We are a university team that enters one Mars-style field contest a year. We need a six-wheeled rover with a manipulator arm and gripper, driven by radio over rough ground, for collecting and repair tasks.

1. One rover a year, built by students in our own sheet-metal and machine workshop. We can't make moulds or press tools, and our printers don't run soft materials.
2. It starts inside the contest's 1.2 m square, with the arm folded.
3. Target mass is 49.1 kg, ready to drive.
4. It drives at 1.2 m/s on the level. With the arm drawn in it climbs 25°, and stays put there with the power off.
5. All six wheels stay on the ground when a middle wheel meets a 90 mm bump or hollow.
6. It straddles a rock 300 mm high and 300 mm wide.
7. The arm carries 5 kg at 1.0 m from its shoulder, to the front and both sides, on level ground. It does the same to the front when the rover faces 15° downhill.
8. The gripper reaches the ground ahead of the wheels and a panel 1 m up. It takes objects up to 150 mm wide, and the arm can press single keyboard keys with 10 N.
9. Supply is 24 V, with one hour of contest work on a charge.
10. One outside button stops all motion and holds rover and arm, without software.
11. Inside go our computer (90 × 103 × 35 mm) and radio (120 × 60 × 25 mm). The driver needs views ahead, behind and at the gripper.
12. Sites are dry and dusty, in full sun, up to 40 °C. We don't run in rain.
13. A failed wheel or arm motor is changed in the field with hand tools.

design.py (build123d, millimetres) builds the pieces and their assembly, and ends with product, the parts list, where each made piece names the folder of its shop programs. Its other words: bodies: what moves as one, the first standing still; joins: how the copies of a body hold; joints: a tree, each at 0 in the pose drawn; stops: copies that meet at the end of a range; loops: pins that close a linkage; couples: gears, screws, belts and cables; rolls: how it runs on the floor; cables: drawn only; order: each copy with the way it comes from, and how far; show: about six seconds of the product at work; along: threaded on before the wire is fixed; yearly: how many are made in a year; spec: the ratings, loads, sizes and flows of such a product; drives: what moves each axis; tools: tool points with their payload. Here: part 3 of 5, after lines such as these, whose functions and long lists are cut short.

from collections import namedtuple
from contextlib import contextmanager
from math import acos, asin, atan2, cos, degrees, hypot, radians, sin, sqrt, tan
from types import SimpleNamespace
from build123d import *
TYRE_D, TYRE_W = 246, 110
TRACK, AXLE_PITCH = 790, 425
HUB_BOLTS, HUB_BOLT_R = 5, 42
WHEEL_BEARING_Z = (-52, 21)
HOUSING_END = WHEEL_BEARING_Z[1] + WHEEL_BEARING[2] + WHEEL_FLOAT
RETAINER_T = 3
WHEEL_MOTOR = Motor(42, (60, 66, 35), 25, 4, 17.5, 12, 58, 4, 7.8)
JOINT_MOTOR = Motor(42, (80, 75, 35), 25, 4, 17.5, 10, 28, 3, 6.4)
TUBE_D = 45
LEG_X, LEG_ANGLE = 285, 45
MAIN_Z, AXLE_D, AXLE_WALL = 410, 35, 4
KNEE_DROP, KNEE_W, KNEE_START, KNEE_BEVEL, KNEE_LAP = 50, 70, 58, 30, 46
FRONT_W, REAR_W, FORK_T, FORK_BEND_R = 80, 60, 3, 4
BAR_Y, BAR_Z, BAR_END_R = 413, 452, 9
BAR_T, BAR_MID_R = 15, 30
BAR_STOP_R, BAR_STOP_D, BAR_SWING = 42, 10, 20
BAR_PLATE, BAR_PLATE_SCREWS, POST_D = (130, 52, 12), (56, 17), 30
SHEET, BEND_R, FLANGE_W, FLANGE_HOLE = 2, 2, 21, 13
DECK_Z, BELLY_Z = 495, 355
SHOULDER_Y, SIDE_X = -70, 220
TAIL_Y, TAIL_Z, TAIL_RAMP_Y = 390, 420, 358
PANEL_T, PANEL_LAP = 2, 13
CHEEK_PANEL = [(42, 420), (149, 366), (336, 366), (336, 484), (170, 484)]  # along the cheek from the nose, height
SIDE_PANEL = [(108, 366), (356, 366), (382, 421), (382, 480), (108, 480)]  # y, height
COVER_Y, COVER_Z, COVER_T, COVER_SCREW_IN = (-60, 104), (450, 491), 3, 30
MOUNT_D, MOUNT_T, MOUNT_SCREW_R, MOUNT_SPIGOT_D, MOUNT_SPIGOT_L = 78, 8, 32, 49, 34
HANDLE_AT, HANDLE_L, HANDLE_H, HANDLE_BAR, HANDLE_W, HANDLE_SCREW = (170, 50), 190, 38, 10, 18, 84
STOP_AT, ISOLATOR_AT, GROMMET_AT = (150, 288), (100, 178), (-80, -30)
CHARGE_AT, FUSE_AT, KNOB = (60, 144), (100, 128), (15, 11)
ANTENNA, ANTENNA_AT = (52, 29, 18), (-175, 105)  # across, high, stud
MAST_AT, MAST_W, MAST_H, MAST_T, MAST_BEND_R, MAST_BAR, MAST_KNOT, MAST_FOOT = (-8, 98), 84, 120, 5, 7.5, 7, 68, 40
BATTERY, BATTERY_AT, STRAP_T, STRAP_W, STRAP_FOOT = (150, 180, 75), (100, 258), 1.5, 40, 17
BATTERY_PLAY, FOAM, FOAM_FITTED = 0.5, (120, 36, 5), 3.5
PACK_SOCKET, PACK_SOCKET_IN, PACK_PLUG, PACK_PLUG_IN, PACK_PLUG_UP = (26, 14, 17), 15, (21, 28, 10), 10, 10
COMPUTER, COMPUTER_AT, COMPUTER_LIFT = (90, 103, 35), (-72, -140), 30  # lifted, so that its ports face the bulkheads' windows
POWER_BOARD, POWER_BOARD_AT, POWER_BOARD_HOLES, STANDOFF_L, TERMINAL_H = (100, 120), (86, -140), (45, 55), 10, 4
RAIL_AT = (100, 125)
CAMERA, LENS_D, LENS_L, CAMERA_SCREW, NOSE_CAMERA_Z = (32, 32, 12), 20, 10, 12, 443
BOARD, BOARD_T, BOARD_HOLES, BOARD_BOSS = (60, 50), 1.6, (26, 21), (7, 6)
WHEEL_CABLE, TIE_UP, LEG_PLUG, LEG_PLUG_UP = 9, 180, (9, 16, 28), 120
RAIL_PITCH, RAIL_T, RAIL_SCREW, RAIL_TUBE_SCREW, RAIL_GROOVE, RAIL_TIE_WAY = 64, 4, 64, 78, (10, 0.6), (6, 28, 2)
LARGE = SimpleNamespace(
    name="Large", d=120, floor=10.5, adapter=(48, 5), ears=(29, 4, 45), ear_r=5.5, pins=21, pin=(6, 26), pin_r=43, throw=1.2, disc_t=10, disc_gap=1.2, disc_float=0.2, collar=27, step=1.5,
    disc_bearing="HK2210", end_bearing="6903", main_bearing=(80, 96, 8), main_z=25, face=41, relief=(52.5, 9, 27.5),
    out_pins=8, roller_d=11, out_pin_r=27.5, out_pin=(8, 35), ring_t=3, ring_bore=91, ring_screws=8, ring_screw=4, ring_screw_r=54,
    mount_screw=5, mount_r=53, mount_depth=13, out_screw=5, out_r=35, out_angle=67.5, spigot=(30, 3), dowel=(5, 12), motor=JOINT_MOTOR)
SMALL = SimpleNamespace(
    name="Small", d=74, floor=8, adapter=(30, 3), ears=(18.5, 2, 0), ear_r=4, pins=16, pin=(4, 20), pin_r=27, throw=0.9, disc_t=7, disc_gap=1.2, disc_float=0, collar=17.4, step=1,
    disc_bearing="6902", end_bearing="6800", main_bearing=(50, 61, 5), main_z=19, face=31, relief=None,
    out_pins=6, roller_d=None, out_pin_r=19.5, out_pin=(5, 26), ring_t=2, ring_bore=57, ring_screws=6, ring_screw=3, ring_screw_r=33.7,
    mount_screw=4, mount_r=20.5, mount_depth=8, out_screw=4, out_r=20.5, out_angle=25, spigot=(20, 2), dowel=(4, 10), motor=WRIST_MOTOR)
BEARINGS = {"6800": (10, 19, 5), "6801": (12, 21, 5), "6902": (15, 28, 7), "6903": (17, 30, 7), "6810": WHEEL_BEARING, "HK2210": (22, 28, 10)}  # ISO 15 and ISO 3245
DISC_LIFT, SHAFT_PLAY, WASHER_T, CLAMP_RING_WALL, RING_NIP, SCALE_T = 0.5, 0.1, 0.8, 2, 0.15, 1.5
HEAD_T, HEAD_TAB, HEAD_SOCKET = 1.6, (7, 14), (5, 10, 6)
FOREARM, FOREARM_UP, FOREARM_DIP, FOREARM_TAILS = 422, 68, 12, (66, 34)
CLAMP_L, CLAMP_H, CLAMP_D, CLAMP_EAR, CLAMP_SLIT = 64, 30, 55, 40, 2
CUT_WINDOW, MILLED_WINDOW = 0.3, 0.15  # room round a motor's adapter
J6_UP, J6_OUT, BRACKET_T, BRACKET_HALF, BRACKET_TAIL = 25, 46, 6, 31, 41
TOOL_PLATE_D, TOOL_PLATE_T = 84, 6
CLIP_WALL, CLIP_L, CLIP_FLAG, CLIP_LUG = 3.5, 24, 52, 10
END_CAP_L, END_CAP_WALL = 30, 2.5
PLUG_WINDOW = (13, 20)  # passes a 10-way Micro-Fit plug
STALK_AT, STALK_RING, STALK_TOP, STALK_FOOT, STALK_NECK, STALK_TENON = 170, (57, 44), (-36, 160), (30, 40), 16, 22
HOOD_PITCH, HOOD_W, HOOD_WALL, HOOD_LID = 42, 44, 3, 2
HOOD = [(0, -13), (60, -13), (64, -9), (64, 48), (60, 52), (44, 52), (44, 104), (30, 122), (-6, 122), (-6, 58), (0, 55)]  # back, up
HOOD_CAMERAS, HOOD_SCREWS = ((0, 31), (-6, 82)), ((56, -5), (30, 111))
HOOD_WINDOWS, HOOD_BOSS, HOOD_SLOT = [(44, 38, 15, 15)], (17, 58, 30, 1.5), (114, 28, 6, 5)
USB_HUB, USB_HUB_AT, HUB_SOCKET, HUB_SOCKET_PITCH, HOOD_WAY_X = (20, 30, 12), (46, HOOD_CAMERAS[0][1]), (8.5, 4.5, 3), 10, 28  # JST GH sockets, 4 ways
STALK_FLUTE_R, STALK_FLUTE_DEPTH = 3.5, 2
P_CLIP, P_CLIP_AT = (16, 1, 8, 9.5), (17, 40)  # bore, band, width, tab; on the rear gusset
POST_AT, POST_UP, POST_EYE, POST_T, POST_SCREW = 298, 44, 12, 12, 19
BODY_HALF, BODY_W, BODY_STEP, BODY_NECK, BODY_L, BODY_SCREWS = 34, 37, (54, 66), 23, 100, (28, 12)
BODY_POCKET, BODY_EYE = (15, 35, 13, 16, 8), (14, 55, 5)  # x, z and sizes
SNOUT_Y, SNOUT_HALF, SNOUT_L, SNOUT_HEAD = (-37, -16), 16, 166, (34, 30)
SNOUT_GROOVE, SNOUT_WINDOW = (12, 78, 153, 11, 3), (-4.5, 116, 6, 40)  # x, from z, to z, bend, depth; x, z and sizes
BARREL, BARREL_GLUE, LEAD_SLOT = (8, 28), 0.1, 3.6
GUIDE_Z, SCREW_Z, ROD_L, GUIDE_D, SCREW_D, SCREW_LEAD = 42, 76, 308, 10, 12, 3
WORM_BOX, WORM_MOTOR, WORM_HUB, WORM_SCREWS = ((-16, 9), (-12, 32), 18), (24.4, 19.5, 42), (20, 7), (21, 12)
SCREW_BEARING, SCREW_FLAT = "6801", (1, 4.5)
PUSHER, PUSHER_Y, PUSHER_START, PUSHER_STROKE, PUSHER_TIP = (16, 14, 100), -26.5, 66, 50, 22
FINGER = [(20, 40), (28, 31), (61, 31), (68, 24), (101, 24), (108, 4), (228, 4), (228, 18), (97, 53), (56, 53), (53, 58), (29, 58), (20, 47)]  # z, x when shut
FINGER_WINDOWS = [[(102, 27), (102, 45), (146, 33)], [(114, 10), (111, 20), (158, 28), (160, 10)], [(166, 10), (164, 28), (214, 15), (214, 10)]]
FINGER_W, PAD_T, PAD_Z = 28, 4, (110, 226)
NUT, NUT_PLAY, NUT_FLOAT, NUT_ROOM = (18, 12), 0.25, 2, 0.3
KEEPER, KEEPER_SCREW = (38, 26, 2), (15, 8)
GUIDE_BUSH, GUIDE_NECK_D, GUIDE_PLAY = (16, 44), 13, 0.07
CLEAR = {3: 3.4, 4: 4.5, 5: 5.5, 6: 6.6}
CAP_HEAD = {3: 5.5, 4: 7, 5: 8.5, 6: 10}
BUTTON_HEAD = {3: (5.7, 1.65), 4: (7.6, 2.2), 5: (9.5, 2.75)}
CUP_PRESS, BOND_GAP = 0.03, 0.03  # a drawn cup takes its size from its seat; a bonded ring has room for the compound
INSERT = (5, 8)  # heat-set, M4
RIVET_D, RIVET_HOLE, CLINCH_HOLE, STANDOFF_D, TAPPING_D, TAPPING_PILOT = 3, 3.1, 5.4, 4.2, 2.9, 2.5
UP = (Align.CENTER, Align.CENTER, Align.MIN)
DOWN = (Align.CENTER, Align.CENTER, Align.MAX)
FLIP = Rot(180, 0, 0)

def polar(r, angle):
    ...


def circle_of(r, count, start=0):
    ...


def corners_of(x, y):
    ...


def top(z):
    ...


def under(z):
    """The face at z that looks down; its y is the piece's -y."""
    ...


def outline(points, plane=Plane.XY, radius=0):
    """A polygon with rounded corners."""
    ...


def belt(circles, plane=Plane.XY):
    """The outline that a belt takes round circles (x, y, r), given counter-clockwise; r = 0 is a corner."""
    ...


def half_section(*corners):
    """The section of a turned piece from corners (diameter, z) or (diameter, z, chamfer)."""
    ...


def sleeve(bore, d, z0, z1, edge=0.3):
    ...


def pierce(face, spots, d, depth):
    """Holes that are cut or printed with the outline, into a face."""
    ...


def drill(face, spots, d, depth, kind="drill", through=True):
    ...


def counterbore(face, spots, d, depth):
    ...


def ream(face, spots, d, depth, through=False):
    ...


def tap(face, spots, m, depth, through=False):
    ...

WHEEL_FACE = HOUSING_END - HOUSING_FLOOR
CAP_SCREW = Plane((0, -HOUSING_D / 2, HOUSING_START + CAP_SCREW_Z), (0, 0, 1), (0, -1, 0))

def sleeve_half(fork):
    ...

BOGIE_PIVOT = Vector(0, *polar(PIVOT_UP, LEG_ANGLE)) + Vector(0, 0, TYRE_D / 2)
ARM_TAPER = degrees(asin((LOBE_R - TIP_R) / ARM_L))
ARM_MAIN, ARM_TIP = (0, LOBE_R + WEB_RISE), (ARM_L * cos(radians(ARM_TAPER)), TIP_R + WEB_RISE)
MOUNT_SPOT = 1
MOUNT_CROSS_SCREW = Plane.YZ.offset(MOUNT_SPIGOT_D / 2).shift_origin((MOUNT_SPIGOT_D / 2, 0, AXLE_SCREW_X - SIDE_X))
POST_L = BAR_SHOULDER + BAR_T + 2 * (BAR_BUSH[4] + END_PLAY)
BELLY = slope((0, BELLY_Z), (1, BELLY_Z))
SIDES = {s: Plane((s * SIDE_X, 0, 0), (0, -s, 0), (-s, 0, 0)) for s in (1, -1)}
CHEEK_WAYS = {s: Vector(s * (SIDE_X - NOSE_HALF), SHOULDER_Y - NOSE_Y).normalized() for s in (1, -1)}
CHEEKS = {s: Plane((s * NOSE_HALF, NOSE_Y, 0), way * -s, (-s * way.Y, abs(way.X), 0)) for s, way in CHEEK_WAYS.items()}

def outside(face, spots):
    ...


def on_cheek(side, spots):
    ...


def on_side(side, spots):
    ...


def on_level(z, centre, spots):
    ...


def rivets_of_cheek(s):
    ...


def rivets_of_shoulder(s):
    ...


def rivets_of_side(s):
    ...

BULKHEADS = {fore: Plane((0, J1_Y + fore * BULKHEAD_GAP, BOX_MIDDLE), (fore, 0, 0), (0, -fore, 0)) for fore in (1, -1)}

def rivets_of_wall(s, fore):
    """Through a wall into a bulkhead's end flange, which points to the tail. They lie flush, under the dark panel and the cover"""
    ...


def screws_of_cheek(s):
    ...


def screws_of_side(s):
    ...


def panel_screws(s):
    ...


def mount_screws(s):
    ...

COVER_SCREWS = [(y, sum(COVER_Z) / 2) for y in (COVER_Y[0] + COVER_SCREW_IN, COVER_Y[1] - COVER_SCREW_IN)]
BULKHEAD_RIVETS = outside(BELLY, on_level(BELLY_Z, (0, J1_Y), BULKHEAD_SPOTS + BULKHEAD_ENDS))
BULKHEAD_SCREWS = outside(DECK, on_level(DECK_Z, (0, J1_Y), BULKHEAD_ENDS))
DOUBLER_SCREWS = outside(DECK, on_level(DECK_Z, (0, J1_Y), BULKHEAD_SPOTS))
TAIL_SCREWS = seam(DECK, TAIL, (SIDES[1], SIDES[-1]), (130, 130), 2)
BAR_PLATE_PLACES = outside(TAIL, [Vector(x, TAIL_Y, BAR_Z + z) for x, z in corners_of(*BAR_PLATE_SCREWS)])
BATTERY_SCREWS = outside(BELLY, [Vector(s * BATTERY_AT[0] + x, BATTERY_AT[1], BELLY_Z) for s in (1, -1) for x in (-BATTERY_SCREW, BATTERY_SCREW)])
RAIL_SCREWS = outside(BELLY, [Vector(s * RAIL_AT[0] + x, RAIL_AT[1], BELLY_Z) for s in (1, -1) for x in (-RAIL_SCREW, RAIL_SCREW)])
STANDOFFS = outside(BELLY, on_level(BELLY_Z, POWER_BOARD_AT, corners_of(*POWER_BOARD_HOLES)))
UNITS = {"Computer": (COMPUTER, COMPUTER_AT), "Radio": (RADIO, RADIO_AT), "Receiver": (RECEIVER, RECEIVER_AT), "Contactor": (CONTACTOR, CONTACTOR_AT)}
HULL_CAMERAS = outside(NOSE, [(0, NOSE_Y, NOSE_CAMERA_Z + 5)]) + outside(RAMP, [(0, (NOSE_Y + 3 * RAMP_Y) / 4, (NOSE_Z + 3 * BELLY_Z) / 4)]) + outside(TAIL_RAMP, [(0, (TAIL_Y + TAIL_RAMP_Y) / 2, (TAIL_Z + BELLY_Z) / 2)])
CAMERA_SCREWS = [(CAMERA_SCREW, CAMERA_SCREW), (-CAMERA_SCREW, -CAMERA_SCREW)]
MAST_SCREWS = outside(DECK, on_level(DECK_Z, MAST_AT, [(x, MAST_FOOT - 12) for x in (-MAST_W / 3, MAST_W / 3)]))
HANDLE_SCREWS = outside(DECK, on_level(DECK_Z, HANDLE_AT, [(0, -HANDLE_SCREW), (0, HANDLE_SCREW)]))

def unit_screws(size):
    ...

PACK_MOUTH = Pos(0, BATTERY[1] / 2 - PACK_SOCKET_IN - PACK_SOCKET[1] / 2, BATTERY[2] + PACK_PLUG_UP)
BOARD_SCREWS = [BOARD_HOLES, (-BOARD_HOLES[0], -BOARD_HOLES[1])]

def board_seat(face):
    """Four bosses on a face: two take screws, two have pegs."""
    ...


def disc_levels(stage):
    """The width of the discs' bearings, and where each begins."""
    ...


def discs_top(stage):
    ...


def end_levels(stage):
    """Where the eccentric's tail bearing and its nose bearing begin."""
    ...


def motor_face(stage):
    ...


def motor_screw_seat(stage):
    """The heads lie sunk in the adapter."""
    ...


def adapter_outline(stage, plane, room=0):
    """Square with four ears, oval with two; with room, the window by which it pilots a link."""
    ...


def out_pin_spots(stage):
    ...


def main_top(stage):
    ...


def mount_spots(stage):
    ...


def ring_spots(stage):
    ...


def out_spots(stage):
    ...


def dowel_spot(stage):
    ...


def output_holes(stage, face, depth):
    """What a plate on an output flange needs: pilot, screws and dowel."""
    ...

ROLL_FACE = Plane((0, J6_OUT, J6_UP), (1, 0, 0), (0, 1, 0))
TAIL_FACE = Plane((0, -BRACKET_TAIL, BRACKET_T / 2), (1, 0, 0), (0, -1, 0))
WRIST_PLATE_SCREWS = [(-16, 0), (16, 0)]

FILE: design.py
def make_roll_bracket():
    """An angle on the yaw output; y runs toward the tool."""
    with BuildPart() as part:
        with BuildSketch():
            with Locations((0, (J6_OUT - BRACKET_TAIL) / 2)):
                Rectangle(2 * BRACKET_HALF, J6_OUT + BRACKET_TAIL)
            fillet(vertices().group_by(Axis.Y)[0], 6)
        extrude(amount=BRACKET_T)
        with BuildSketch(ROLL_FACE):
            Circle(BRACKET_HALF)
            Rectangle(2 * BRACKET_HALF, J6_UP, align=(Align.CENTER, Align.MIN))
            with Locations((0, J6_UP)):
                Rectangle(4 * BRACKET_HALF, J6_UP, align=(Align.CENTER, Align.MIN), mode=Mode.SUBTRACT)
        extrude(amount=-BRACKET_T)
        output_holes(SMALL, top(BRACKET_T), BRACKET_T)
        extrude(adapter_outline(SMALL, ROLL_FACE, MILLED_WINDOW), -BRACKET_T, mode=Mode.SUBTRACT)
        drill(ROLL_FACE, mount_spots(SMALL), CLEAR[4], BRACKET_T)
        tap(TAIL_FACE, WRIST_PLATE_SCREWS, 3, 8)
    return part.part


def make_wrist_board_plate():
    """Stands behind the roll motor and carries its board."""
    with BuildPart() as part:
        with BuildSketch():
            with Locations((0, BOARD[0] / 2 - 10)):
                RectangleRounded(BOARD[1] + 4, BOARD[0] + 16, 8)
        extrude(amount=RAIL_T)
        board_seat(Plane((0, BOARD[0] / 2 - 10, RAIL_T), (0, 1, 0), (0, 0, 1)))
        pierce(top(RAIL_T), WRIST_PLATE_SCREWS, CLEAR[3], RAIL_T)
        pierce(top(RAIL_T), [(0, J6_UP - BRACKET_T / 2)], 14, RAIL_T)
    return part.part


def make_tool_plate():
    with BuildPart() as part:
        revolve(sleeve(SMALL.spigot[0], TOOL_PLATE_D, 0, TOOL_PLATE_T, 0.5), Axis.Z)
        face = top(TOOL_PLATE_T)
        counterbore(face, out_spots(SMALL), BUTTON_HEAD[4][0] + 0.4, 2.5)
        drill(face, out_spots(SMALL), CLEAR[4], TOOL_PLATE_T)
        drill(face, dowel_spot(SMALL), SMALL.dowel[0] + 0.1, TOOL_PLATE_T)
        tap(face, corners_of(*BODY_SCREWS), 4, TOOL_PLATE_T, through=True)
    return part.part


def pinch_ring(bore, d, length):
    """A slit ring about z, with lugs at -y that one screw draws together."""
    Cylinder(d / 2, length, align=UP)
    with Locations((0, -d / 2 - CLIP_LUG, 0)):
        Box(16, CLIP_LUG + 4, length, align=(Align.CENTER, Align.MIN, Align.MIN))
    Cylinder(bore / 2, 3 * length, align=UP, mode=Mode.SUBTRACT)
    Box(CLAMP_SLIT, d, length, align=(Align.CENTER, Align.MAX, Align.MIN), mode=Mode.SUBTRACT)
    pierce(pinch_face(d, length), [(0, 0)], CLEAR[3], 8)
    pierce(pinch_face(d, length), [(0, 0)], TAPPING_PILOT, 16)


def pinch_face(d, length):
    return Plane((8, -(d + CLIP_LUG) / 2, length / 2), (0, 1, 0), (1, 0, 0))


CLIP_D = JOINT_MOTOR.d + 2 * CLIP_WALL
CLIP_FACE = Plane((CLIP_D / 2 + 1, CLIP_FLAG, BOARD[0] / 2 + 1), (0, 0, 1), (1, 0, 0))


def make_motor_clip():
    """Clamps on a gearmotor and holds its board like a flag."""
    with BuildPart() as part:
        with Locations((CLIP_FACE.origin.X, 0, 0)):
            Box(RAIL_T, CLIP_FLAG, CLIP_L, align=(Align.MAX, Align.MIN, Align.MIN))
        with BuildSketch(CLIP_FACE):
            Rectangle(BOARD[0] + 2, BOARD[1] + 2)
            RectangleRounded(BOARD[0] - 26, BOARD[1] - 22, 12, mode=Mode.SUBTRACT)
        extrude(amount=-RAIL_T)
        pinch_ring(JOINT_MOTOR.d + 0.04, CLIP_D, CLIP_L)
        board_seat(CLIP_FACE)
    return part.part


def make_motor_end_cap():
    """Guards the encoder; the motor's end lies at z = 0."""
    bore = JOINT_MOTOR.d - 3.5
    with BuildPart() as part:
        revolve(half_section((0, 0), (bore, 0), (bore, END_CAP_L, 0.8), (bore + 2 * END_CAP_WALL, END_CAP_L), (bore + 2 * END_CAP_WALL, -3, 2), (0, -3)), Axis.Z)
        with BuildSketch():
            RectangleRounded(*PLUG_WINDOW, 2)
        extrude(amount=-3, mode=Mode.SUBTRACT)
        pierce(Plane.XY, circle_of(12, 2), CLEAR[3], 3)
    return part.part


POST_FACE = Plane((0, TUBE_D / 2 + 5, POST_SCREW), (1, 0, 0), (0, 1, 0))


def make_cable_post():
    """An eye on a saddle; z runs along the forearm, y is up."""
    with BuildPart() as part:
        with BuildSketch():
            add(belt([(-POST_EYE, TUBE_D / 3, 0), (POST_EYE, TUBE_D / 3, 0), (0, POST_UP, POST_EYE + 0.5)]))
            with Locations((0, POST_UP)):
                Circle(POST_EYE - 4, mode=Mode.SUBTRACT)
        extrude(amount=POST_T)
        with Locations((0, TUBE_D / 3, 0)):
            Box(2 * POST_EYE - 2, POST_FACE.origin.Y - TUBE_D / 3, POST_SCREW + 7, align=(Align.CENTER, Align.MIN, Align.MIN))
        Cylinder(TUBE_D / 2, 2 * POST_SCREW, align=UP, mode=Mode.SUBTRACT)
        pierce(POST_FACE, [(0, 0)], CLEAR[3], 7)
    return part.part


STALK_TIP = Plane((0, STALK_TOP[1], STALK_AT + STALK_RING[1] / 2 - STALK_TOP[0]), (1, 0, 0), (0, *polar(1, 90 - HOOD_PITCH + FOREARM_DIP)))


def make_camera_stalk():
    """z runs back along the forearm, y is up."""
    d, length = STALK_RING
    root = Plane((0, d / 2 + 4, length / 2 + 12), (1, 0, 0), (0, 1, 0.3))
    with BuildPart() as part:
        with BuildSketch(Plane((0, d / 2 - 12, length / 2), (1, 0, 0), (0, 1, 0))):
            RectangleRounded(STALK_FOOT[0], STALK_FOOT[1], 4)
        with BuildSketch(root):
            RectangleRounded(STALK_FOOT[0], STALK_FOOT[1] + 4, 4)
        with BuildSketch(STALK_TIP):
            RectangleRounded(STALK_NECK + 2, STALK_NECK + 2, 3)
        loft(ruled=True)
        for s in (1, -1):  # a flute up each side
            foot, tip = (end.origin + Vector(s * (wide / 2 + STALK_FLUTE_R - STALK_FLUTE_DEPTH), 0, 0) for end, wide in ((root, STALK_FOOT[0]), (STALK_TIP, STALK_NECK + 2)))
            with Locations(Plane((foot + tip) / 2, z_dir=tip - foot)):
                Cylinder(STALK_FLUTE_R, 0.8 * (tip - foot).length, mode=Mode.SUBTRACT)
        with BuildSketch(STALK_TIP):
            RectangleRounded(STALK_NECK - 1, STALK_NECK - 1, 2)
        extrude(amount=STALK_TENON)
        pinch_ring(TUBE_D + 0.04, d, length)
        pierce(Plane(STALK_TIP.from_local_coords((STALK_NECK, 0, STALK_TENON / 2)), z_dir=(1, 0, 0)), [(0, 0)], TAPPING_PILOT, 2 * STALK_NECK)
    return part.part


def hood_camera(spot):
    """A camera's front, against the inside of the front wall."""
    return Plane((spot[0] + HOOD_WALL, spot[1], HOOD_W / 2), (0, 0, 1), (-1, 0, 0))


def make_camera_housing():
    """Two stacked boxes on the stalk; x runs back, y up, and the side at z = 0 is closed."""
    with BuildPart() as part:
        extrude(outline(HOOD, radius=2), HOOD_W)
        for (back, up), deep in zip(HOOD_CAMERAS, (54, 40)):
            with BuildSketch(top(HOOD_WALL)):
                with Locations((back + HOOD_WALL, up)):
                    Rectangle(deep, CAMERA[1] + 4, align=(Align.MIN, Align.CENTER))
            extrude(amount=HOOD_W, mode=Mode.SUBTRACT)
            front = hood_camera((back, up)).offset(HOOD_WALL)
            pierce(front, [(0, 0)], LENS_D + 0.8, HOOD_WALL)
            pierce(front, CAMERA_SCREWS, CLEAR[3], HOOD_WALL)
        with Locations((HOOD_WAY_X, HOOD_CAMERAS[0][1], HOOD_W / 2)):
            Box(14, HOOD_CAMERAS[1][1] - HOOD_CAMERAS[0][1], HOOD_W / 2, align=(Align.CENTER, Align.MIN, Align.MIN), mode=Mode.SUBTRACT)
        with Locations((0, 0, HOOD_W / 2)):
            Box(STALK_TENON + 1, STALK_NECK - 0.6, STALK_NECK - 0.6, align=(Align.MIN, Align.CENTER, Align.CENTER), mode=Mode.SUBTRACT)
        pierce(under(0), [(STALK_TENON / 2, 0)], CLEAR[3], HOOD_W / 2)
        pierce(under(0), [(STALK_TENON / 2, 0)], 6.5, 10)
        with BuildSketch():  # the hub's lead and its plug
            with Locations((HOOD_WAY_X, USB_HUB_AT[1])):
                RectangleRounded(*PLUG_WINDOW, 2)
        extrude(amount=HOOD_WALL, mode=Mode.SUBTRACT)
        pierce(Plane((*USB_HUB_AT, HOOD_WALL)), unit_screws(USB_HUB), CLEAR[3], HOOD_WALL)
        with BuildSketch(Plane.YZ.offset(HOOD_CAMERAS[1][0])):
            with Locations((HOOD_SLOT[0], HOOD_W / 2)):
                SlotOverall(*HOOD_SLOT[1:3], rotation=90)
        extrude(amount=HOOD_SLOT[3], mode=Mode.SUBTRACT)
        pierce(top(HOOD_W), HOOD_SCREWS, TAPPING_PILOT, 10)
    return part.part


def make_camera_lid():
    with BuildPart() as part:
        extrude(outline(HOOD, radius=2), HOOD_LID)
        with BuildSketch(top(HOOD_LID)):
            with Locations(HOOD_BOSS[:2]):
                Circle(HOOD_BOSS[2] / 2)
                Circle(HOOD_BOSS[2] / 6, mode=Mode.SUBTRACT)
        extrude(amount=HOOD_BOSS[3])
        for x, y, wide, high in HOOD_WINDOWS:
            with Locations((x, y)):
                Box(wide, high, HOOD_LID, align=UP, mode=Mode.SUBTRACT)
        pierce(top(HOOD_LID), HOOD_SCREWS, CLEAR[3], HOOD_LID)
    return part.part


P_CLIP_EYE = (0, -P_CLIP[3] - 3, P_CLIP[0] / 2 + P_CLIP[1])


def make_cable_clip():
    """A P-clip: its screw hole is the z axis, and the cables run along x."""
    bore, band, width, tab = P_CLIP
    with BuildPart() as part:
        with BuildSketch(Plane.YZ):
            with Locations(P_CLIP_EYE[1:]):
                Circle(bore / 2 + band)
            with Locations((P_CLIP_EYE[1] + 1, 0)):
                Rectangle(tab + 6, 2 * band, align=Align.MIN)
            with Locations(P_CLIP_EYE[1:]):
                Circle(bore / 2, mode=Mode.SUBTRACT)
        extrude(amount=width / 2, both=True)
        pierce(top(2 * band), [(0, 0)], CLEAR[3], 2 * band)
    return part.part


TIE_BAND, USB_D = (1.2, 4.8), 3


def tie_round(*circles, d=TUBE_D):
    """Round a tube or a motor, and what lies on it at +x."""
    with BuildPart() as part:
        with BuildSketch():
            for more, mode in ((TIE_BAND[0], Mode.ADD), (0, Mode.SUBTRACT)):
                add(belt([(x, y, r + more) for x, y, r in ((0, 0, d / 2), *circles)]), mode=mode)
        extrude(amount=TIE_BAND[1] / 2, both=True)
    return part.part


def make_cable_tie():
    return tie_round(((TUBE_D + WHEEL_CABLE) / 2, 0, WHEEL_CABLE / 2))


def make_motor_tie():
    return tie_round(*[((JOINT_MOTOR.d + USB_D) / 2, s * USB_D / 2, USB_D / 2) for s in (-1, 1)], d=JOINT_MOTOR.d)


def make_plug_tie():
    return tie_round(*[(TUBE_D / 2 + LEG_PLUG[0] - 1, s * (LEG_PLUG[1] / 2 - 1), 1) for s in (-1, 1)])


def make_inline_plug():
    """A mated plug and socket with its latch, lying on a tube at +x."""
    with BuildPart() as part:
        with Locations((TUBE_D / 2, 0, 0)):
            Box(*LEG_PLUG, align=(Align.MIN, Align.CENTER, Align.CENTER))
        fillet(part.edges().filter_by(Axis.Z), 1)
        with Locations((TUBE_D / 2 + LEG_PLUG[0], 0, 8)):
            Box(4, 4, 9)
    return part.part


# ---------------------------------------------------------------- Gripper

def across(x):
    """The face at x that looks toward +x; its own x is the tool's y, its y the tool's z."""
    return Plane.YZ.offset(x)


def side_view(y):
    """The plane at y whose x is the tool's z, and whose y is the tool's x."""
    return Plane((0, y, 0), (0, 0, 1), (0, 1, 0))


WORM_SCREW_SPOTS = [(WORM_SCREWS[0], SCREW_Z + s * WORM_SCREWS[1]) for s in (1, -1)]
SNOUT_CAMERA = (PUSHER[0] / 2 + 13, PUSHER_Y)
FINGER_ROOT, FINGER_BACK, FINGER_HEEL = FINGER[1][1], FINGER[8][1], max(x for _, x in FINGER)
GUIDE_SEAT, GUIDE_SET_Y = FINGER_HEEL - GUIDE_BUSH[1] - 0.5, GUIDE_D / 2 + 10
GUIDE_INSERT = Plane((0, -GUIDE_SET_Y, GUIDE_Z), (1, 0, 0), (0, -1, 0))
PUSHER_PIN = Plane((0, -BODY_W, PUSHER_START + 5), (1, 0, 0), (0, -1, 0))

def make_gripper_body():
    (low, high), (near, far), half = WORM_BOX
    with BuildPart() as part:
        shape = [(0, BODY_HALF), (BODY_STEP[0], BODY_HALF), (BODY_STEP[0], BODY_SCREWS[0]), (BODY_STEP[1], BODY_NECK), (BODY_L, BODY_NECK)]
        extrude(outline(shape + [(z, -x) for z, x in shape[::-1]], side_view(-BODY_W)), 2 * BODY_W)
        chamfer(part.edges().filter_by(Axis.Z).filter_by(lambda e: abs(e.center().X) > BODY_HALF - 1), 3)
        head = SNOUT_L - SNOUT_HEAD[0]
        extrude(outline([(BODY_STEP[1], -SNOUT_HALF), (SNOUT_L - 6, -SNOUT_HALF), (SNOUT_L, 6 - SNOUT_HALF), (SNOUT_L, SNOUT_HEAD[1]), (head, SNOUT_HEAD[1]), (head, SNOUT_HALF), (BODY_STEP[1], SNOUT_HALF)],
                        side_view(SNOUT_Y[0])), SNOUT_Y[1] - SNOUT_Y[0])
        with Locations((low - 0.2, near - 0.3, SCREW_Z - half)):
            Box(high - low + 0.5, far - near + 0.6, BODY_L, align=Align.MIN, mode=Mode.SUBTRACT)
        pierce(top(SCREW_Z), [((low + high) / 2, WORM_MOTOR[1])], WORM_MOTOR[0] + 0.8, SCREW_Z - 2)
        with BuildSketch(across(high)):
            with Locations((0, SCREW_Z + BODY_L / 2)):
                SlotCenterToCenter(BODY_L, WORM_HUB[0] + 2, rotation=90)
        extrude(amount=WORM_HUB[1] + 0.4, mode=Mode.SUBTRACT)
        _, seat, deep = BEARINGS[SCREW_BEARING]
        for s in (1, -1):  # the lead screw's bearings, and room for the fingers' heels and long bushes
            wall_face = Plane((s * BODY_NECK, 0, SCREW_Z), z_dir=(s, 0, 0))
            pierce(wall_face, [(0, 0)], seat + BOND_GAP, deep)
            pierce(wall_face, [(0, 0)], seat - 3, BODY_NECK)
            pierce(Plane((s * BODY_HALF, 0, GUIDE_Z), z_dir=(s, 0, 0)), [(0, 0)], GUIDE_NECK_D + 1.5, BODY_HALF - GUIDE_SEAT)
            with Locations((s * BODY_HALF, 0, FINGER[0][0])):
                Box(2 * (BODY_HALF - FINGER_ROOT + 1), FINGER_W + 2, BODY_STEP[0], align=UP, mode=Mode.SUBTRACT)
        pierce(across(0), WORM_SCREW_SPOTS, CLEAR[3], BODY_NECK)
        pierce(across(-BODY_NECK), WORM_SCREW_SPOTS, 7, BODY_HALF)
        with Locations((0, PUSHER_Y, PUSHER_START)):
            Box(PUSHER[0] + 0.5, PUSHER[1] + 0.5, SNOUT_L, align=UP, mode=Mode.SUBTRACT)
        pierce(PUSHER_PIN, [(0, 0)], CLEAR[3], 5)
        ream(top(SNOUT_L), [SNOUT_CAMERA], BARREL[0] + BARREL_GLUE, SNOUT_HEAD[0], through=True)
        with Locations((SNOUT_CAMERA[0] - LEAD_SLOT / 2, SNOUT_CAMERA[1], SNOUT_L)):  # the camera's lead is laid in from the side, and the barrel drawn back into its seat
            Box(SNOUT_HEAD[1], LEAD_SLOT, SNOUT_HEAD[0], align=(Align.MIN, Align.CENTER, Align.MAX), mode=Mode.SUBTRACT)
        lane, first, last, bend, sunk = SNOUT_GROOVE
        with BuildSketch(Plane.XZ.offset(BODY_W)):
            with BuildLine():
                FilletPolyline((lane, first), (lane, last), (SNOUT_HEAD[1] - 4, last), radius=bend)
                offset(amount=LEAD_SLOT / 2)
            make_face()
        extrude(amount=-sunk, mode=Mode.SUBTRACT)
        with BuildSketch(side_view(BODY_W)):  # the finger motor's lead and plug
            with Locations((10, (low + high) / 2)):
                RectangleRounded(*PLUG_WINDOW, 2)
        extrude(amount=WORM_MOTOR[1] - BODY_W, mode=Mode.SUBTRACT)
        with BuildSketch(Plane.XZ.offset(BODY_W)):  # the pusher's lead, from the floor of its pocket, and a window beside it
            with Locations((0, PUSHER_START - 3.5)):
                RectangleRounded(PUSHER[0] - 4, 9, 1)
            with Locations(SNOUT_WINDOW[:2]):
                RectangleRounded(*SNOUT_WINDOW[2:], 2)
        extrude(amount=-BODY_W - PUSHER_Y - PUSHER[1] / 2, mode=Mode.SUBTRACT)
        with BuildSketch(Plane.XZ.offset(BODY_W)):
            for s in (1, -1):
                with Locations((s * BODY_POCKET[0], BODY_POCKET[1])):
                    RectangleRounded(*BODY_POCKET[2:4], 2)
                with Locations((s * BODY_EYE[0], BODY_EYE[1])):
                    Circle(BODY_EYE[2] / 2)
        extrude(amount=-BODY_POCKET[4], mode=Mode.SUBTRACT)
        pierce(top(BODY_L), corners_of(*BODY_SCREWS), CAP_HEAD[4] + 1, BODY_L - 10)
        pierce(top(10), corners_of(*BODY_SCREWS), CLEAR[4], 10)
        ream(across(GUIDE_SEAT), [(0, GUIDE_Z)], GUIDE_D + 0.02, 2 * GUIDE_SEAT, through=True)
        pierce(GUIDE_INSERT.offset(BODY_W - GUIDE_SET_Y), [(0, 0)], 9, BODY_W - GUIDE_SET_Y)
        pierce(GUIDE_INSERT, [(0, 0)], INSERT[0], INSERT[1])
        pierce(GUIDE_INSERT, [(0, 0)], CLEAR[4], GUIDE_SET_Y)
    return part.part


KEEPER_SPOTS = corners_of(*KEEPER_SCREW)[::2]
FINGER_SEAT = Plane((FINGER_BACK, 0, SCREW_Z), (0, 0, 1), (1, 0, 0))


def make_finger():
    with BuildPart() as part:
        extrude(outline(FINGER, side_view(-FINGER_W / 2), 1.5), FINGER_W)
        for window in FINGER_WINDOWS:
            extrude(outline(window, side_view(-FINGER_W / 2), 1.2), FINGER_W, mode=Mode.SUBTRACT)
        with BuildSketch(FINGER_SEAT):
            SlotCenterToCenter(2 * NUT_FLOAT, SCREW_D + 1.5)
        extrude(amount=-FINGER_BACK, mode=Mode.SUBTRACT)
        with BuildSketch(FINGER_SEAT):
            Rectangle(NUT[0] + 2 * NUT_FLOAT, NUT[0] + NUT_ROOM)
        extrude(amount=-NUT[1] - NUT_ROOM, mode=Mode.SUBTRACT)
        pierce(FINGER_SEAT, KEEPER_SPOTS, TAPPING_PILOT, 13)
        ream(across(FINGER_HEEL), [(0, GUIDE_Z)], GUIDE_BUSH[0] + BOND_GAP, FINGER_HEEL - FINGER_ROOT, through=True)
    return part.part


def make_nut_keeper():
    """Shuts the nut in its pocket, and draws the finger open."""
    with BuildPart() as part:
        with BuildSketch():
            RectangleRounded(*KEEPER[:2], 3)
            SlotCenterToCenter(2 * NUT_FLOAT, SCREW_D + 1.5, mode=Mode.SUBTRACT)
        extrude(amount=KEEPER[2])
        pierce(top(KEEPER[2]), KEEPER_SPOTS, CLEAR[3], KEEPER[2])
    return part.part


def make_finger_pad():
    with BuildPart() as part:
        with BuildSketch(Plane.YZ):
            with Locations((0, sum(PAD_Z) / 2)):
                RectangleRounded(FINGER_W, PAD_Z[1] - PAD_Z[0], 2)
        extrude(amount=PAD_T)
    return part.part


def make_guide_bush():
    """Long on the rod and wide in the finger, since it carries the grip's whole moment."""
    (d, length), bore = GUIDE_BUSH, GUIDE_D + GUIDE_PLAY
    neck = length - FINGER_HEEL + FINGER_ROOT
    with BuildPart() as part:
        revolve(half_section((bore, 0, 0.3), (GUIDE_NECK_D, 0, 0.3), (GUIDE_NECK_D, neck), (d, neck, 0.3), (d, length, 0.3), (bore, length, 0.3)), Axis.Z)
    return part.part


def make_guide_rod():
    """Ground shaft, h6; a washer on each end stops the fingers."""
    with BuildPart() as part:
        revolve(half_section((0, -ROD_L / 2), (GUIDE_D, -ROD_L / 2, 0.3), (GUIDE_D, ROD_L / 2, 0.3), (0, ROD_L / 2)), Axis.Z)
        tap(top(ROD_L / 2), [(0, 0)], 4, 11)
        tap(under(-ROD_L / 2), [(0, 0)], 4, 11)
    return part.part


def make_lead_screw():
    """Tr12 x 3, right-hand above its plain middle and left-hand below, with a flat for the hub's set screw."""
    with BuildPart() as part:
        revolve(half_section((0, -ROD_L / 2), (SCREW_D - 0.04, -ROD_L / 2, 1), (SCREW_D - 0.04, ROD_L / 2, 1), (0, ROD_L / 2)), Axis.Z)
        with Locations((SCREW_D / 2, 0, WORM_BOX[0][1] + WORM_HUB[1] / 2)):
            Box(2 * SCREW_FLAT[0], SCREW_D, SCREW_FLAT[1], mode=Mode.SUBTRACT)
    return part.part


def make_lead_nut():
    with BuildPart() as part:
        Box(NUT[0], *NUT, align=UP)
        chamfer(part.edges().filter_by(Axis.Z), 0.5)
        Hole((SCREW_D + NUT_PLAY) / 2)
    return part.part


def make_finger_motor():
    (low, high), (near, far), half = WORM_BOX
    with BuildPart() as part:
        with Locations((low, near, SCREW_Z - half)):
            Box(high - low, far - near, 2 * half, align=Align.MIN)
        with Locations(((low + high) / 2, WORM_MOTOR[1], SCREW_Z - half)):
            Cylinder(WORM_MOTOR[0] / 2, WORM_MOTOR[2], align=DOWN)
        pierce(across(high), [(0, SCREW_Z)], SCREW_D + 4.1, high - low)
        pierce(across(low + 8), WORM_SCREW_SPOTS, 3, 8)
    return part.part


def make_finger_motor_hub():
    """The worm wheel's hollow shaft."""
    (low, high), (d, length) = WORM_BOX[0], WORM_HUB
    with BuildPart() as part:
        revolve(half_section((SCREW_D, low + 0.2), (SCREW_D + 4, low + 0.2), (SCREW_D + 4, high + 0.2), (d, high + 0.2), (d, high + length), (SCREW_D, high + length)), Axis.Z)
        pierce(across(d / 2), [(0, high + length / 2)], 4, d / 2)
    return part.part


def make_key_pusher():
    with BuildPart() as part:
        Box(*PUSHER, align=UP)
        pierce(top(PUSHER[2]), [(0, 0)], 8.2, PUSHER[2] - 20)
        pierce(Plane((0, -PUSHER[1] / 2, 5), (1, 0, 0), (0, -1, 0)), [(0, 0)], 3, 8)
    return part.part


def make_key_pusher_rod():
    """Run out, it stands 10 beyond the fingertips."""
    with BuildPart() as part:
        revolve(half_section((0, 20), (8, 20), (8, PUSHER[2] + PUSHER_TIP - 4), (4, PUSHER[2] + PUSHER_TIP), (0, PUSHER[2] + PUSHER_TIP)), Axis.Z)
    return part.part


def make_snout_camera():
    with BuildPart() as part:
        revolve(half_section((0, -BARREL[1]), (BARREL[0], -BARREL[1]), (BARREL[0], 0), (5, 0), (4, -0.8), (0, -0.8)), Axis.Z)
    return part.part


# ---------------------------------------------------------------- Laying out

PLACES, BODIES, JOINS, GROUPS, STEPS = {}, {"chassis": []}, [], [], [[]]
JOINTS, COUPLES, DRIVES, LOOPS, STOPS, CABLES = [], [], [], [], [], []
SCREWS = {}


def point(place, x=0, y=0, z=0):
    return [round(v, 3) for v in (place * Pos(x, y, z)).position]


def heading(place, way=(0, 0, 1)):
    return [round(v, 5) for v in ((place * Pos(*way)).position - place.position).normalized()]


def frame(origin, x, z):
    return Plane(origin, x, z).location


def on(place, spots, z=0):
    return [place * Pos(*spot, z) for spot in spots]


def lay(piece, body, place):
    """Adds a copy to a body, and gives its name."""
    PLACES.setdefault(piece, []).append(place)
    BODIES.setdefault(body, []).append(f"{piece}-{len(PLACES[piece])}")
    return BODIES[body][-1]


def step(names, way, travel):
    STEPS[-1].append({"put": names, "from": way, "travel": travel})


def put(piece, body, place, way=(0, 0, 1), travel=40, join=None, to=None):
    """Lays one copy or a list of them, each brought from that way of its own."""
    places, ways = place if isinstance(place, list) else [place], {}
    names = [lay(piece, body, p) for p in places]
    for name, p in zip(names, places):
        ways.setdefault(tuple(heading(p, way)), []).append(name)
    for direction, some in ways.items():
        step(some, list(direction), travel)
    if join:
        JOINS.extend([name, other, join] for name in names for other in (to if isinstance(to, list) else [to]))
    return names if isinstance(place, list) else names[0]


def put_unit(pieces, bodies, place, way=(0, 0, 1), travel=40, turn=0):
    """The fixed and the moving part of a bought unit."""
    names = [lay(pieces[0], bodies[0], place), lay(pieces[1], bodies[1], place * Rot(0, 0, turn))]
    step(names, heading(place, way), travel)
    return names


def put_bearing(name, inner_body, outer_body, place, way=(0, 0, 1), travel=30):
    return put_unit((f"{name} inner ring", f"{name} outer ring"), (inner_body, outer_body), place, way, travel)


def fasten(kind, m, length, body, places, sunk=0):
    name = f"{kind} screw M{m}x{length}" if kind != "Tapping" else f"Tapping screw {m}x{length}"
    SCREWS[name] = f"{ {'Cap': 'ISO4762 M', 'Button': 'ISO7380 M', 'Set': 'ISO4026 M', 'Tapping': 'TAPPING '}[kind]}{m}x{length}"
    return put(name, body, places, travel=length + sunk + 1)


@contextmanager
def aside(name, way, travel):
    """What is put inside is built on the bench, and then brought from that way."""
    STEPS.append([])
    yield
    GROUPS.append({"group": name, "steps": STEPS.pop()})
    step([f"@{name}"], way, travel)


def hinge(name, parent, child, place, **more):
    JOINTS.append({"name": name, "type": "hinge", "on": parent, "moves": child, "at": point(place), "axis": heading(place), **more})


def gearbox(joint, stage, motor, case_body, out_body, place, turned, span, rated, inverted=False):
    """Builds a cycloidal stage at place, its output turned so far from its housing; inverted, the housing is the part that moves."""
    size, lobes, (width, low, high) = stage.name, stage.pins - 1, disc_levels(stage)
    cam_body, out, cam = f"{joint} eccentric", place * Rot(0, 0, turned), place * Rot(0, 0, -lobes * turned)
    case = put(f"{size} housing", case_body, place)
    put(f"Hard dowel {stage.pin[0]}x{stage.pin[1]}", case_body, on(place, circle_of(stage.pin_r, stage.pins), discs_top(stage) - stage.pin[1]), join="press", to=case)
    hinge(cam_body, case_body, cam_body, place)
    sense, discs = -1 if inverted else 1, []
    with aside(f"{joint} discs", heading(place), 50):
        shaft = put(f"{size} eccentric", cam_body, cam * Rot(0, 0, -90))
        for k, (throw, z, way) in enumerate(((stage.throw, low, -1), (-stage.throw, high, 1))):
            body, centre = f"{joint} disc {k + 1}", place * Pos(*polar(throw, -lobes * turned), z) * Rot(0, 0, turned + k * 360 / stage.out_pins)
            with aside(body, heading(place, (0, 0, way)), 30):
                discs.append(put(f"{size} disc", body, centre))
                if stage is LARGE:
                    put("Needle bearing", body, centre, travel=20, join="press", to=discs[-1])
                else:
                    inner, outer = put_bearing(f"Bearing {stage.disc_bearing}", cam_body, body, centre)
                    JOINS.extend([[outer, discs[-1], "press"], [inner, shaft, "press"]])
            hinge(body, cam_body, body, centre)
        if stage is LARGE:
            put("Disc washer", cam_body, [place * Pos(0, 0, low) * FLIP, place * Pos(0, 0, high + width)], travel=12)
        tail = put_bearing(f"Bearing {stage.end_bearing}", cam_body, case_body, place * Pos(0, 0, end_levels(stage)[0]), (0, 0, -1))
    drivers = put("Large roller", out_body, on(out, out_pin_spots(stage), 0.2)) if stage.roller_d else []
    with aside(f"{joint} output", heading(place), 50):
        hub = put(f"{size} output flange", out_body, out)
        drivers += put(f"Hard dowel {stage.out_pin[0]}x{stage.out_pin[1]}", out_body, on(out, out_pin_spots(stage), DISC_LIFT), (0, 0, -1), join="press", to=hub)
        nose = put_bearing(f"Bearing {stage.end_bearing}", cam_body, out_body, place * Pos(0, 0, end_levels(stage)[1] + SHAFT_PLAY), (0, 0, -1))
        main = put_bearing(f"{size} crossed roller", out_body, case_body, place * Pos(0, 0, stage.main_z))
        put(f"Dowel {stage.dowel[0]}x{stage.dowel[1]}", out_body, on(out, dowel_spot(stage), stage.face + stage.dowel[0] - stage.dowel[1]), join="press", to=hub)
    JOINS.extend([[tail[0], shaft, "press"], [tail[1], case, "press"], [nose[1], hub, "press"], [main[0], hub, "press"]])
    ring = place * Pos(0, 0, main_top(stage))
    put(f"{size} bearing ring", case_body, ring)
    spacer = put(f"{size} clamp ring", out_body, out, join="glue", to=hub)
    put(f"{size} encoder ring", out_body, ring * Pos(0, 0, stage.ring_t + 0.8), join="glue", to=spacer)
    put(f"{size} read head", case_body, ring * Pos(0, 0, stage.ring_t))
    spots, length = ring_spots(stage), 4 * stage.ring_screw - 4
    fasten("Button", stage.ring_screw, length, case_body, on(ring, spots[1:-1], stage.ring_t) + on(ring, [spots[0], spots[-1]], stage.ring_t + HEAD_T))
    m, length = stage.motor.screw, 2 * stage.motor.screw + 4
    with aside(f"{joint} motor", heading(place, (0, 0, -1)), 35):
        put(f"{size} motor adapter", case_body, place)
        drive = put_unit((f"{motor} gearmotor", f"{motor} gearmotor shaft"), (case_body, cam_body), place * Pos(0, 0, motor_face(stage)), (0, 0, -1), turn=-lobes * turned - 90)
        fasten("Button", m, length, case_body, on(place, circle_of(stage.motor.screw_r, 4), motor_screw_seat(stage)))
    fasten("Cap", m, length, case_body, on(place * FLIP, circle_of(*stage.ears), -motor_face(stage)))
    hinge(joint, *((out_body, case_body) if inverted else (case_body, out_body)), place * Pos(0, 0, stage.main_z), range=span)
    COUPLES.append({"follows": cam_body, "drive": joint, "ratio": -sense * lobes, "between": [discs[0], drivers[0]]})
    COUPLES.extend({"follows": f"{joint} disc {k + 1}", "drive": joint, "ratio": sense * stage.pins, "between": [name, drivers[0]]} for k, name in enumerate(discs))
    DRIVES.append({"joint": joint, "by": drive, "rated": rated, "peak": 1.5 * rated, "speed": 20 if stage is LARGE else 18, "brake": motor == "Joint"})


# The box

def clinch(places, depth, sheet):
    """Nuts pressed in from inside, so deep under the outer face; at depth 0, from outside."""
    return put("Clinch nut", "chassis", [p * Pos(0, 0, -depth) * FLIP if depth else p for p in places], travel=4, join="press", to=sheet)


def raised(places, z):
    return [p * Pos(0, 0, z) for p in places]


def inside(places, depth):
    """The same holes, seen from inside on top of what is so deep."""
    return [p * Pos(0, 0, -depth) * FLIP for p in places]


def motor_board(body, seat):
    """seat: the face that the bosses stand on. Gives the board's place."""
    place = seat * Pos(0, 0, BOARD_BOSS[1])
    put("Motor board", body, place, travel=8)
    fasten("Tapping", TAPPING_D, 9.5, body, on(place, BOARD_SCREWS, BOARD_T), sunk=18)
    return place


def board_rail(body, place, m, length, reach):
    put("Board rail", body, place, travel=20)
    fasten("Button", m, length, body, on(place, [(reach, 0), (-reach, 0)], RAIL_T))
    return [motor_board(body, place * Pos(x, 0, RAIL_T)) for x in (-RAIL_PITCH, 0, RAIL_PITCH)]


HERE, FLOOR_Z = Location(), BELLY_Z + SHEET
SIDE_NAMES = {1: "left", -1: "right"}
hull = put("Hull", "chassis", HERE)
clinch(TAIL_SCREWS, 2 * SHEET, hull)
clinch(BAR_PLATE_PLACES, SHEET, hull)
clinch(RAIL_SCREWS + BATTERY_SCREWS, 0, hull)
put("Standoff", "chassis", [p * FLIP for p in STANDOFFS], (0, 0, -1), 12, "press", hull)
for s, name, nuts in ((1, "Rear bulkhead", DOUBLER_SCREWS[:3] + BULKHEAD_SCREWS), (-1, "Front bulkhead", DOUBLER_SCREWS[3:])):
    with aside(name.lower(), [0, 0, 1], 150):
        sheet = put(name, "chassis", BULKHEADS[s].location)
        clinch(nuts, 2 * SHEET, sheet)
put("Rivet", "chassis", BULKHEAD_RIVETS, travel=8)
for s, name in SIDE_NAMES.items():
    with aside(f"{name} side", [s, 0, 0], 60):
        sheet = put(f"{name.title()} side", "chassis", HERE)
        clinch(screws_of_side(s), 2 * SHEET, sheet)
        clinch(panel_screws(s)[1] + mount_screws(s) + outside(SIDES[s], on_side(s, COVER_SCREWS)) * (s > 0), SHEET, sheet)
    with aside(f"{name} cheek", [s, 0, 0], 80):
        sheet = put(f"{name.title()} cheek", "chassis", HERE)
        clinch(screws_of_cheek(s), 2 * SHEET, sheet)
        clinch(panel_screws(s)[0], SHEET, sheet)
    put("Rivet", "chassis", rivets_of_cheek(s) + rivets_of_shoulder(s) + rivets_of_side(s), travel=8)
    put("Sunk rivet", "chassis", rivets_of_wall(s, -1) + rivets_of_wall(s, 1), travel=8)

for place in raised(HULL_CAMERAS, -SHEET):
    put("Camera", "chassis", place, (0, 0, -1), 15)
    fasten("Button", 3, 8, "chassis", on(place, CAMERA_SCREWS, SHEET))
COMPUTER_PLACE = Pos(*COMPUTER_AT, FLOOR_Z + COMPUTER_LIFT)
for name, (size, at) in UNITS.items():
    if size is COMPUTER:
        with aside("computer", [0, 0, 1], 150):
            put(name, "chassis", COMPUTER_PLACE)
            put("Hex spacer", "chassis", on(COMPUTER_PLACE, unit_screws(size), -COMPUTER_LIFT), (0, 0, -1), 8)
    else:
        put(name, "chassis", Pos(*at, FLOOR_Z), travel=150)
    fasten("Button", 3, 8, "chassis", outside(BELLY, on_level(BELLY_Z, at, unit_screws(size))))
POWER_PLACE = Pos(*POWER_BOARD_AT, BELLY_Z + STANDOFF_L)
put("Power board", "chassis", POWER_PLACE, travel=140)
fasten("Button", 3, 6, "chassis", on(POWER_PLACE, corners_of(*POWER_BOARD_HOLES), BOARD_T))
WHEEL_BOARDS = {s: board_rail("chassis", Pos(s * RAIL_AT[0], RAIL_AT[1], FLOOR_Z), 4, 8, RAIL_SCREW) for s in (1, -1)}
for s in (1, -1):
    place = Pos(s * BATTERY_AT[0], BATTERY_AT[1], FLOOR_Z)
    put("Battery tray", "chassis", place, travel=150)
    pack = put("Battery", "chassis", place * Pos(0, 0, SHEET), travel=150)
    put("Battery plug", "chassis", place * Pos(0, 0, SHEET) * PACK_MOUTH, (0, -1, 0), PACK_PLUG_IN + 5, "press", pack)
    with aside(f"{SIDE_NAMES[s]} strap", [0, 0, 1], 150):
        crown = place * Pos(0, 0, SHEET + BATTERY[2] + FOAM_FITTED + STRAP_T) * FLIP
        put("Battery pad", "chassis", crown * Pos(0, 0, STRAP_T), travel=90, join="glue", to=put("Battery strap", "chassis", crown))
fasten("Button", 4, 8, "chassis", inside(BATTERY_SCREWS, 2 * SHEET + STRAP_T))


def axle(s, x, y, z):
    """z outward, x up."""
    return frame((s * x, y, z), (0, 0, 1), (s, 0, 0))


for s in (1, -1):
    put("Axle mount", "chassis", axle(s, SIDE_X, 0, MAIN_Z))
    fasten("Cap", 4, 14, "chassis", raised(mount_screws(s), MOUNT_T))
main_axle = put("Main axle", "chassis", Pos(0, 0, MAIN_Z), (1, 0, 0), 700)
fasten("Button", 4, 10, "chassis", [axle(s, SIDE_X, 0, MAIN_Z) * MOUNT_CROSS_SCREW.location * Pos(0, 0, -MOUNT_SPOT) for s in (1, -1)])
for s in (1, -1):
    for piece, face, way, corners, places in zip(("Cheek panel", "Side panel"), (CHEEKS[s], SIDES[s]), (CHEEK_WAYS[s], (0, 1, 0)), (on_cheek(s, CHEEK_PANEL), on_side(s, SIDE_PANEL)), panel_screws(s)):
        put(piece, "chassis", frame(corners[0], way, face.z_dir * -s) * Pos(0, 0, -PANEL_T * (s < 0)), (0, 0, s))
        fasten("Button", 4, 8, "chassis", raised(places, PANEL_T))
put("Side cover", "chassis", frame((SIDE_X, 0, 0), (0, 1, 0), (1, 0, 0)))
fasten("Button", 4, 8, "chassis", raised(outside(SIDES[1], on_side(1, COVER_SCREWS)), COVER_T))

put("Deck", "chassis", HERE)
fasten("Cap", 4, 8, "chassis", screws_of_cheek(1) + screws_of_cheek(-1) + BULKHEAD_SCREWS)
with aside("lid", [0, 0, 1], 60):
    lid = put("Lid", "chassis", HERE)
    clinch(MAST_SCREWS, SHEET, lid)
    put("Mast bracket", "chassis", Pos(*MAST_AT, DECK_Z))
    fasten("Cap", 4, 10, "chassis", raised(MAST_SCREWS, MAST_T))
    with aside("handle", [0, 0, 1], 20):
        handle = put("Handle", "chassis", Pos(*HANDLE_AT, DECK_Z) * Rot(0, 0, 90))
        put("Insert", "chassis", inside(HANDLE_SCREWS, 0), travel=10, join="press", to=handle)
    fasten("Button", 4, 10, "chassis", inside(HANDLE_SCREWS, SHEET))
    for piece, at in (("Stop button", STOP_AT), ("Isolator", ISOLATOR_AT), ("Antenna", ANTENNA_AT)):
        put(piece, "chassis", Pos(*at, DECK_Z), travel=45)
        put("Panel nut", "chassis", Pos(*at, DECK_Z - SHEET) * FLIP, travel=45)
    for piece, at in (("Charge socket", CHARGE_AT), ("Fuse holder", FUSE_AT)):
        put(piece, "chassis", Pos(*at, DECK_Z))
        put("Small panel nut", "chassis", Pos(*at, DECK_Z - SHEET) * FLIP)
    put("Grommet", "chassis", Pos(*GROMMET_AT, DECK_Z), travel=10, join="snap", to=lid)
fasten("Cap", 4, 8, "chassis", screws_of_side(1) + screws_of_side(-1) + TAIL_SCREWS)


# Suspension and wheels

def arm_place(s, fore):
    """fore: -1 for the front arm, 1 for the rear one."""
    main = Vector(s * LEG_X, 0, MAIN_Z)
    lean = degrees(atan2(BOGIE_PIVOT.Y, MAIN_Z - BOGIE_PIVOT.Z)) - ARM_TAPER
    along, inward = Vector(0, fore * sin(radians(lean)), -cos(radians(lean))), Vector(0, -fore * cos(radians(lean)), -sin(radians(lean)))
    return frame(main - inward * ARM_MAIN[1], along, inward)


def leg_place(s, y, toward):
    """A leg that rises from the axle at y toward +y or -y."""
    run, rise = polar(1, LEG_ANGLE)
    return frame((s * LEG_X, y, TYRE_D / 2), (toward, 0, 0), (0, toward * run, rise))


def wheel_place(s, y):
    return axle(s, TRACK / 2, y, TYRE_D / 2)


def pivot(body, place, fork, tube):
    """A sleeve welded through a leg or the hooks; gives what its bushes need."""
    return put({FRONT_W: "Long sleeve", REAR_W: "Short sleeve", KNEE_W: "Knee sleeve"}[fork], body, place, travel=70, join="weld", to=tube), place, fork


def bushes(body, sleeves):
    for name, place, fork in sleeves:
        put("Pivot bush", body, [place * turn * Pos(0, 0, sleeve_half(fork)) for turn in (HERE, FLIP)], travel=20, join="press", to=name)


def pin(body, place, fork):
    put(f"Shoulder screw 10x{fork}", body, place * Pos(0, 0, fork / 2), travel=fork + 15)
    put("Lock nut M8", body, place * FLIP * Pos(0, 0, fork / 2), travel=15)


def wheel(name, bogie, place):
    drive = put_unit(("Wheel gearmotor", "Wheel gearmotor shaft"), (bogie, name), place * Pos(0, 0, WHEEL_FACE), (0, 0, -1), 245)
    with aside(f"{name} hub", heading(place), 140):
        drum = put("Hub drum", name, place)
        for z, way in zip(WHEEL_BEARING_Z, (-1, 1)):
            JOINS.append([put_bearing("Bearing 6810", bogie, name, place * Pos(0, 0, z), (0, 0, way), 35)[1], drum, "press"])
    put("Bearing retainer", bogie, place * Pos(0, 0, HOUSING_END), travel=60)
    fasten("Cap", 4, 16, bogie, on(place, circle_of(WHEEL_MOTOR.screw_r, 4), HOUSING_END + RETAINER_T))
    put("Drive cap", bogie, place, (0, 0, -1), 20)
    fasten("Tapping", TAPPING_D, 13, bogie, place * CAP_SCREW.location)
    with aside(f"{name} tyre", heading(place), 140):
        tyre, tread = put("Tyre", name, place), lay("Tread", name, place)
        STEPS[-1].append({"put": [tread], "in_place": "wound"})
        JOINS.append([tread, tyre, "glue"])
    put("Hub plate", name, place, travel=50)
    fasten("Cap", 5, TYRE_W, name, on(place, circle_of(HUB_BOLT_R, HUB_BOLTS), TYRE_W / 2))
    hinge(name, bogie, name, frame(place.position, (0, 0, 1), (1, 0, 0)))
    DRIVES.append({"joint": name, "by": drive, "rated": 10, "peak": 15, "speed": 660, "brake": True})
    WHEELS.append([name, tread])


BAR_PLACE = frame((0, TAIL_Y, BAR_Z), (1, 0, 0), (0, 1, 0))
BAR_FRONT = BAR_PLACE * Pos(0, 0, BAR_Y - BAR_T / 2 - TAIL_Y)
with aside("differential mount", [0, 1, 0], 30):
    plate = put("Differential plate", "chassis", BAR_PLACE)
    put("Differential post", "chassis", BAR_PLACE * Pos(0, 0, BAR_PLATE[2]), join="press", to=plate)
    bar_stop = put(f"Dowel {BAR_STOP_D}x28", "chassis", BAR_PLACE * Pos(BAR_STOP_R, 0, 0), join="press", to=plate)
fasten("Button", 4, 16, "chassis", raised(BAR_PLATE_PLACES, BAR_PLATE[2]))
with aside("bar", [0, 1, 0], 30):
    bar = put("Differential bar", "bar", BAR_FRONT)
    put("Bar bush", "bar", [BAR_FRONT * FLIP, BAR_FRONT * Pos(0, 0, BAR_T)], travel=15, join="press", to=bar)
put("Post washer", "chassis", BAR_PLACE * Pos(0, 0, BAR_PLATE[2] + POST_L))
fasten("Cap", 6, 12, "chassis", BAR_PLACE * Pos(0, 0, BAR_PLATE[2] + POST_L + RETAINER_T))
hinge("differential", "chassis", "bar", BAR_FRONT * Pos(0, 0, BAR_T / 2), range=[-BAR_SWING, BAR_SWING], holds_by="load")
STOPS += [{"joint": "differential", "at": s * BAR_SWING, "between": [bar, bar_stop]} for s in (1, -1)]

WHEELS, DRIVE_LEGS, SADDLES = [], {}, {}
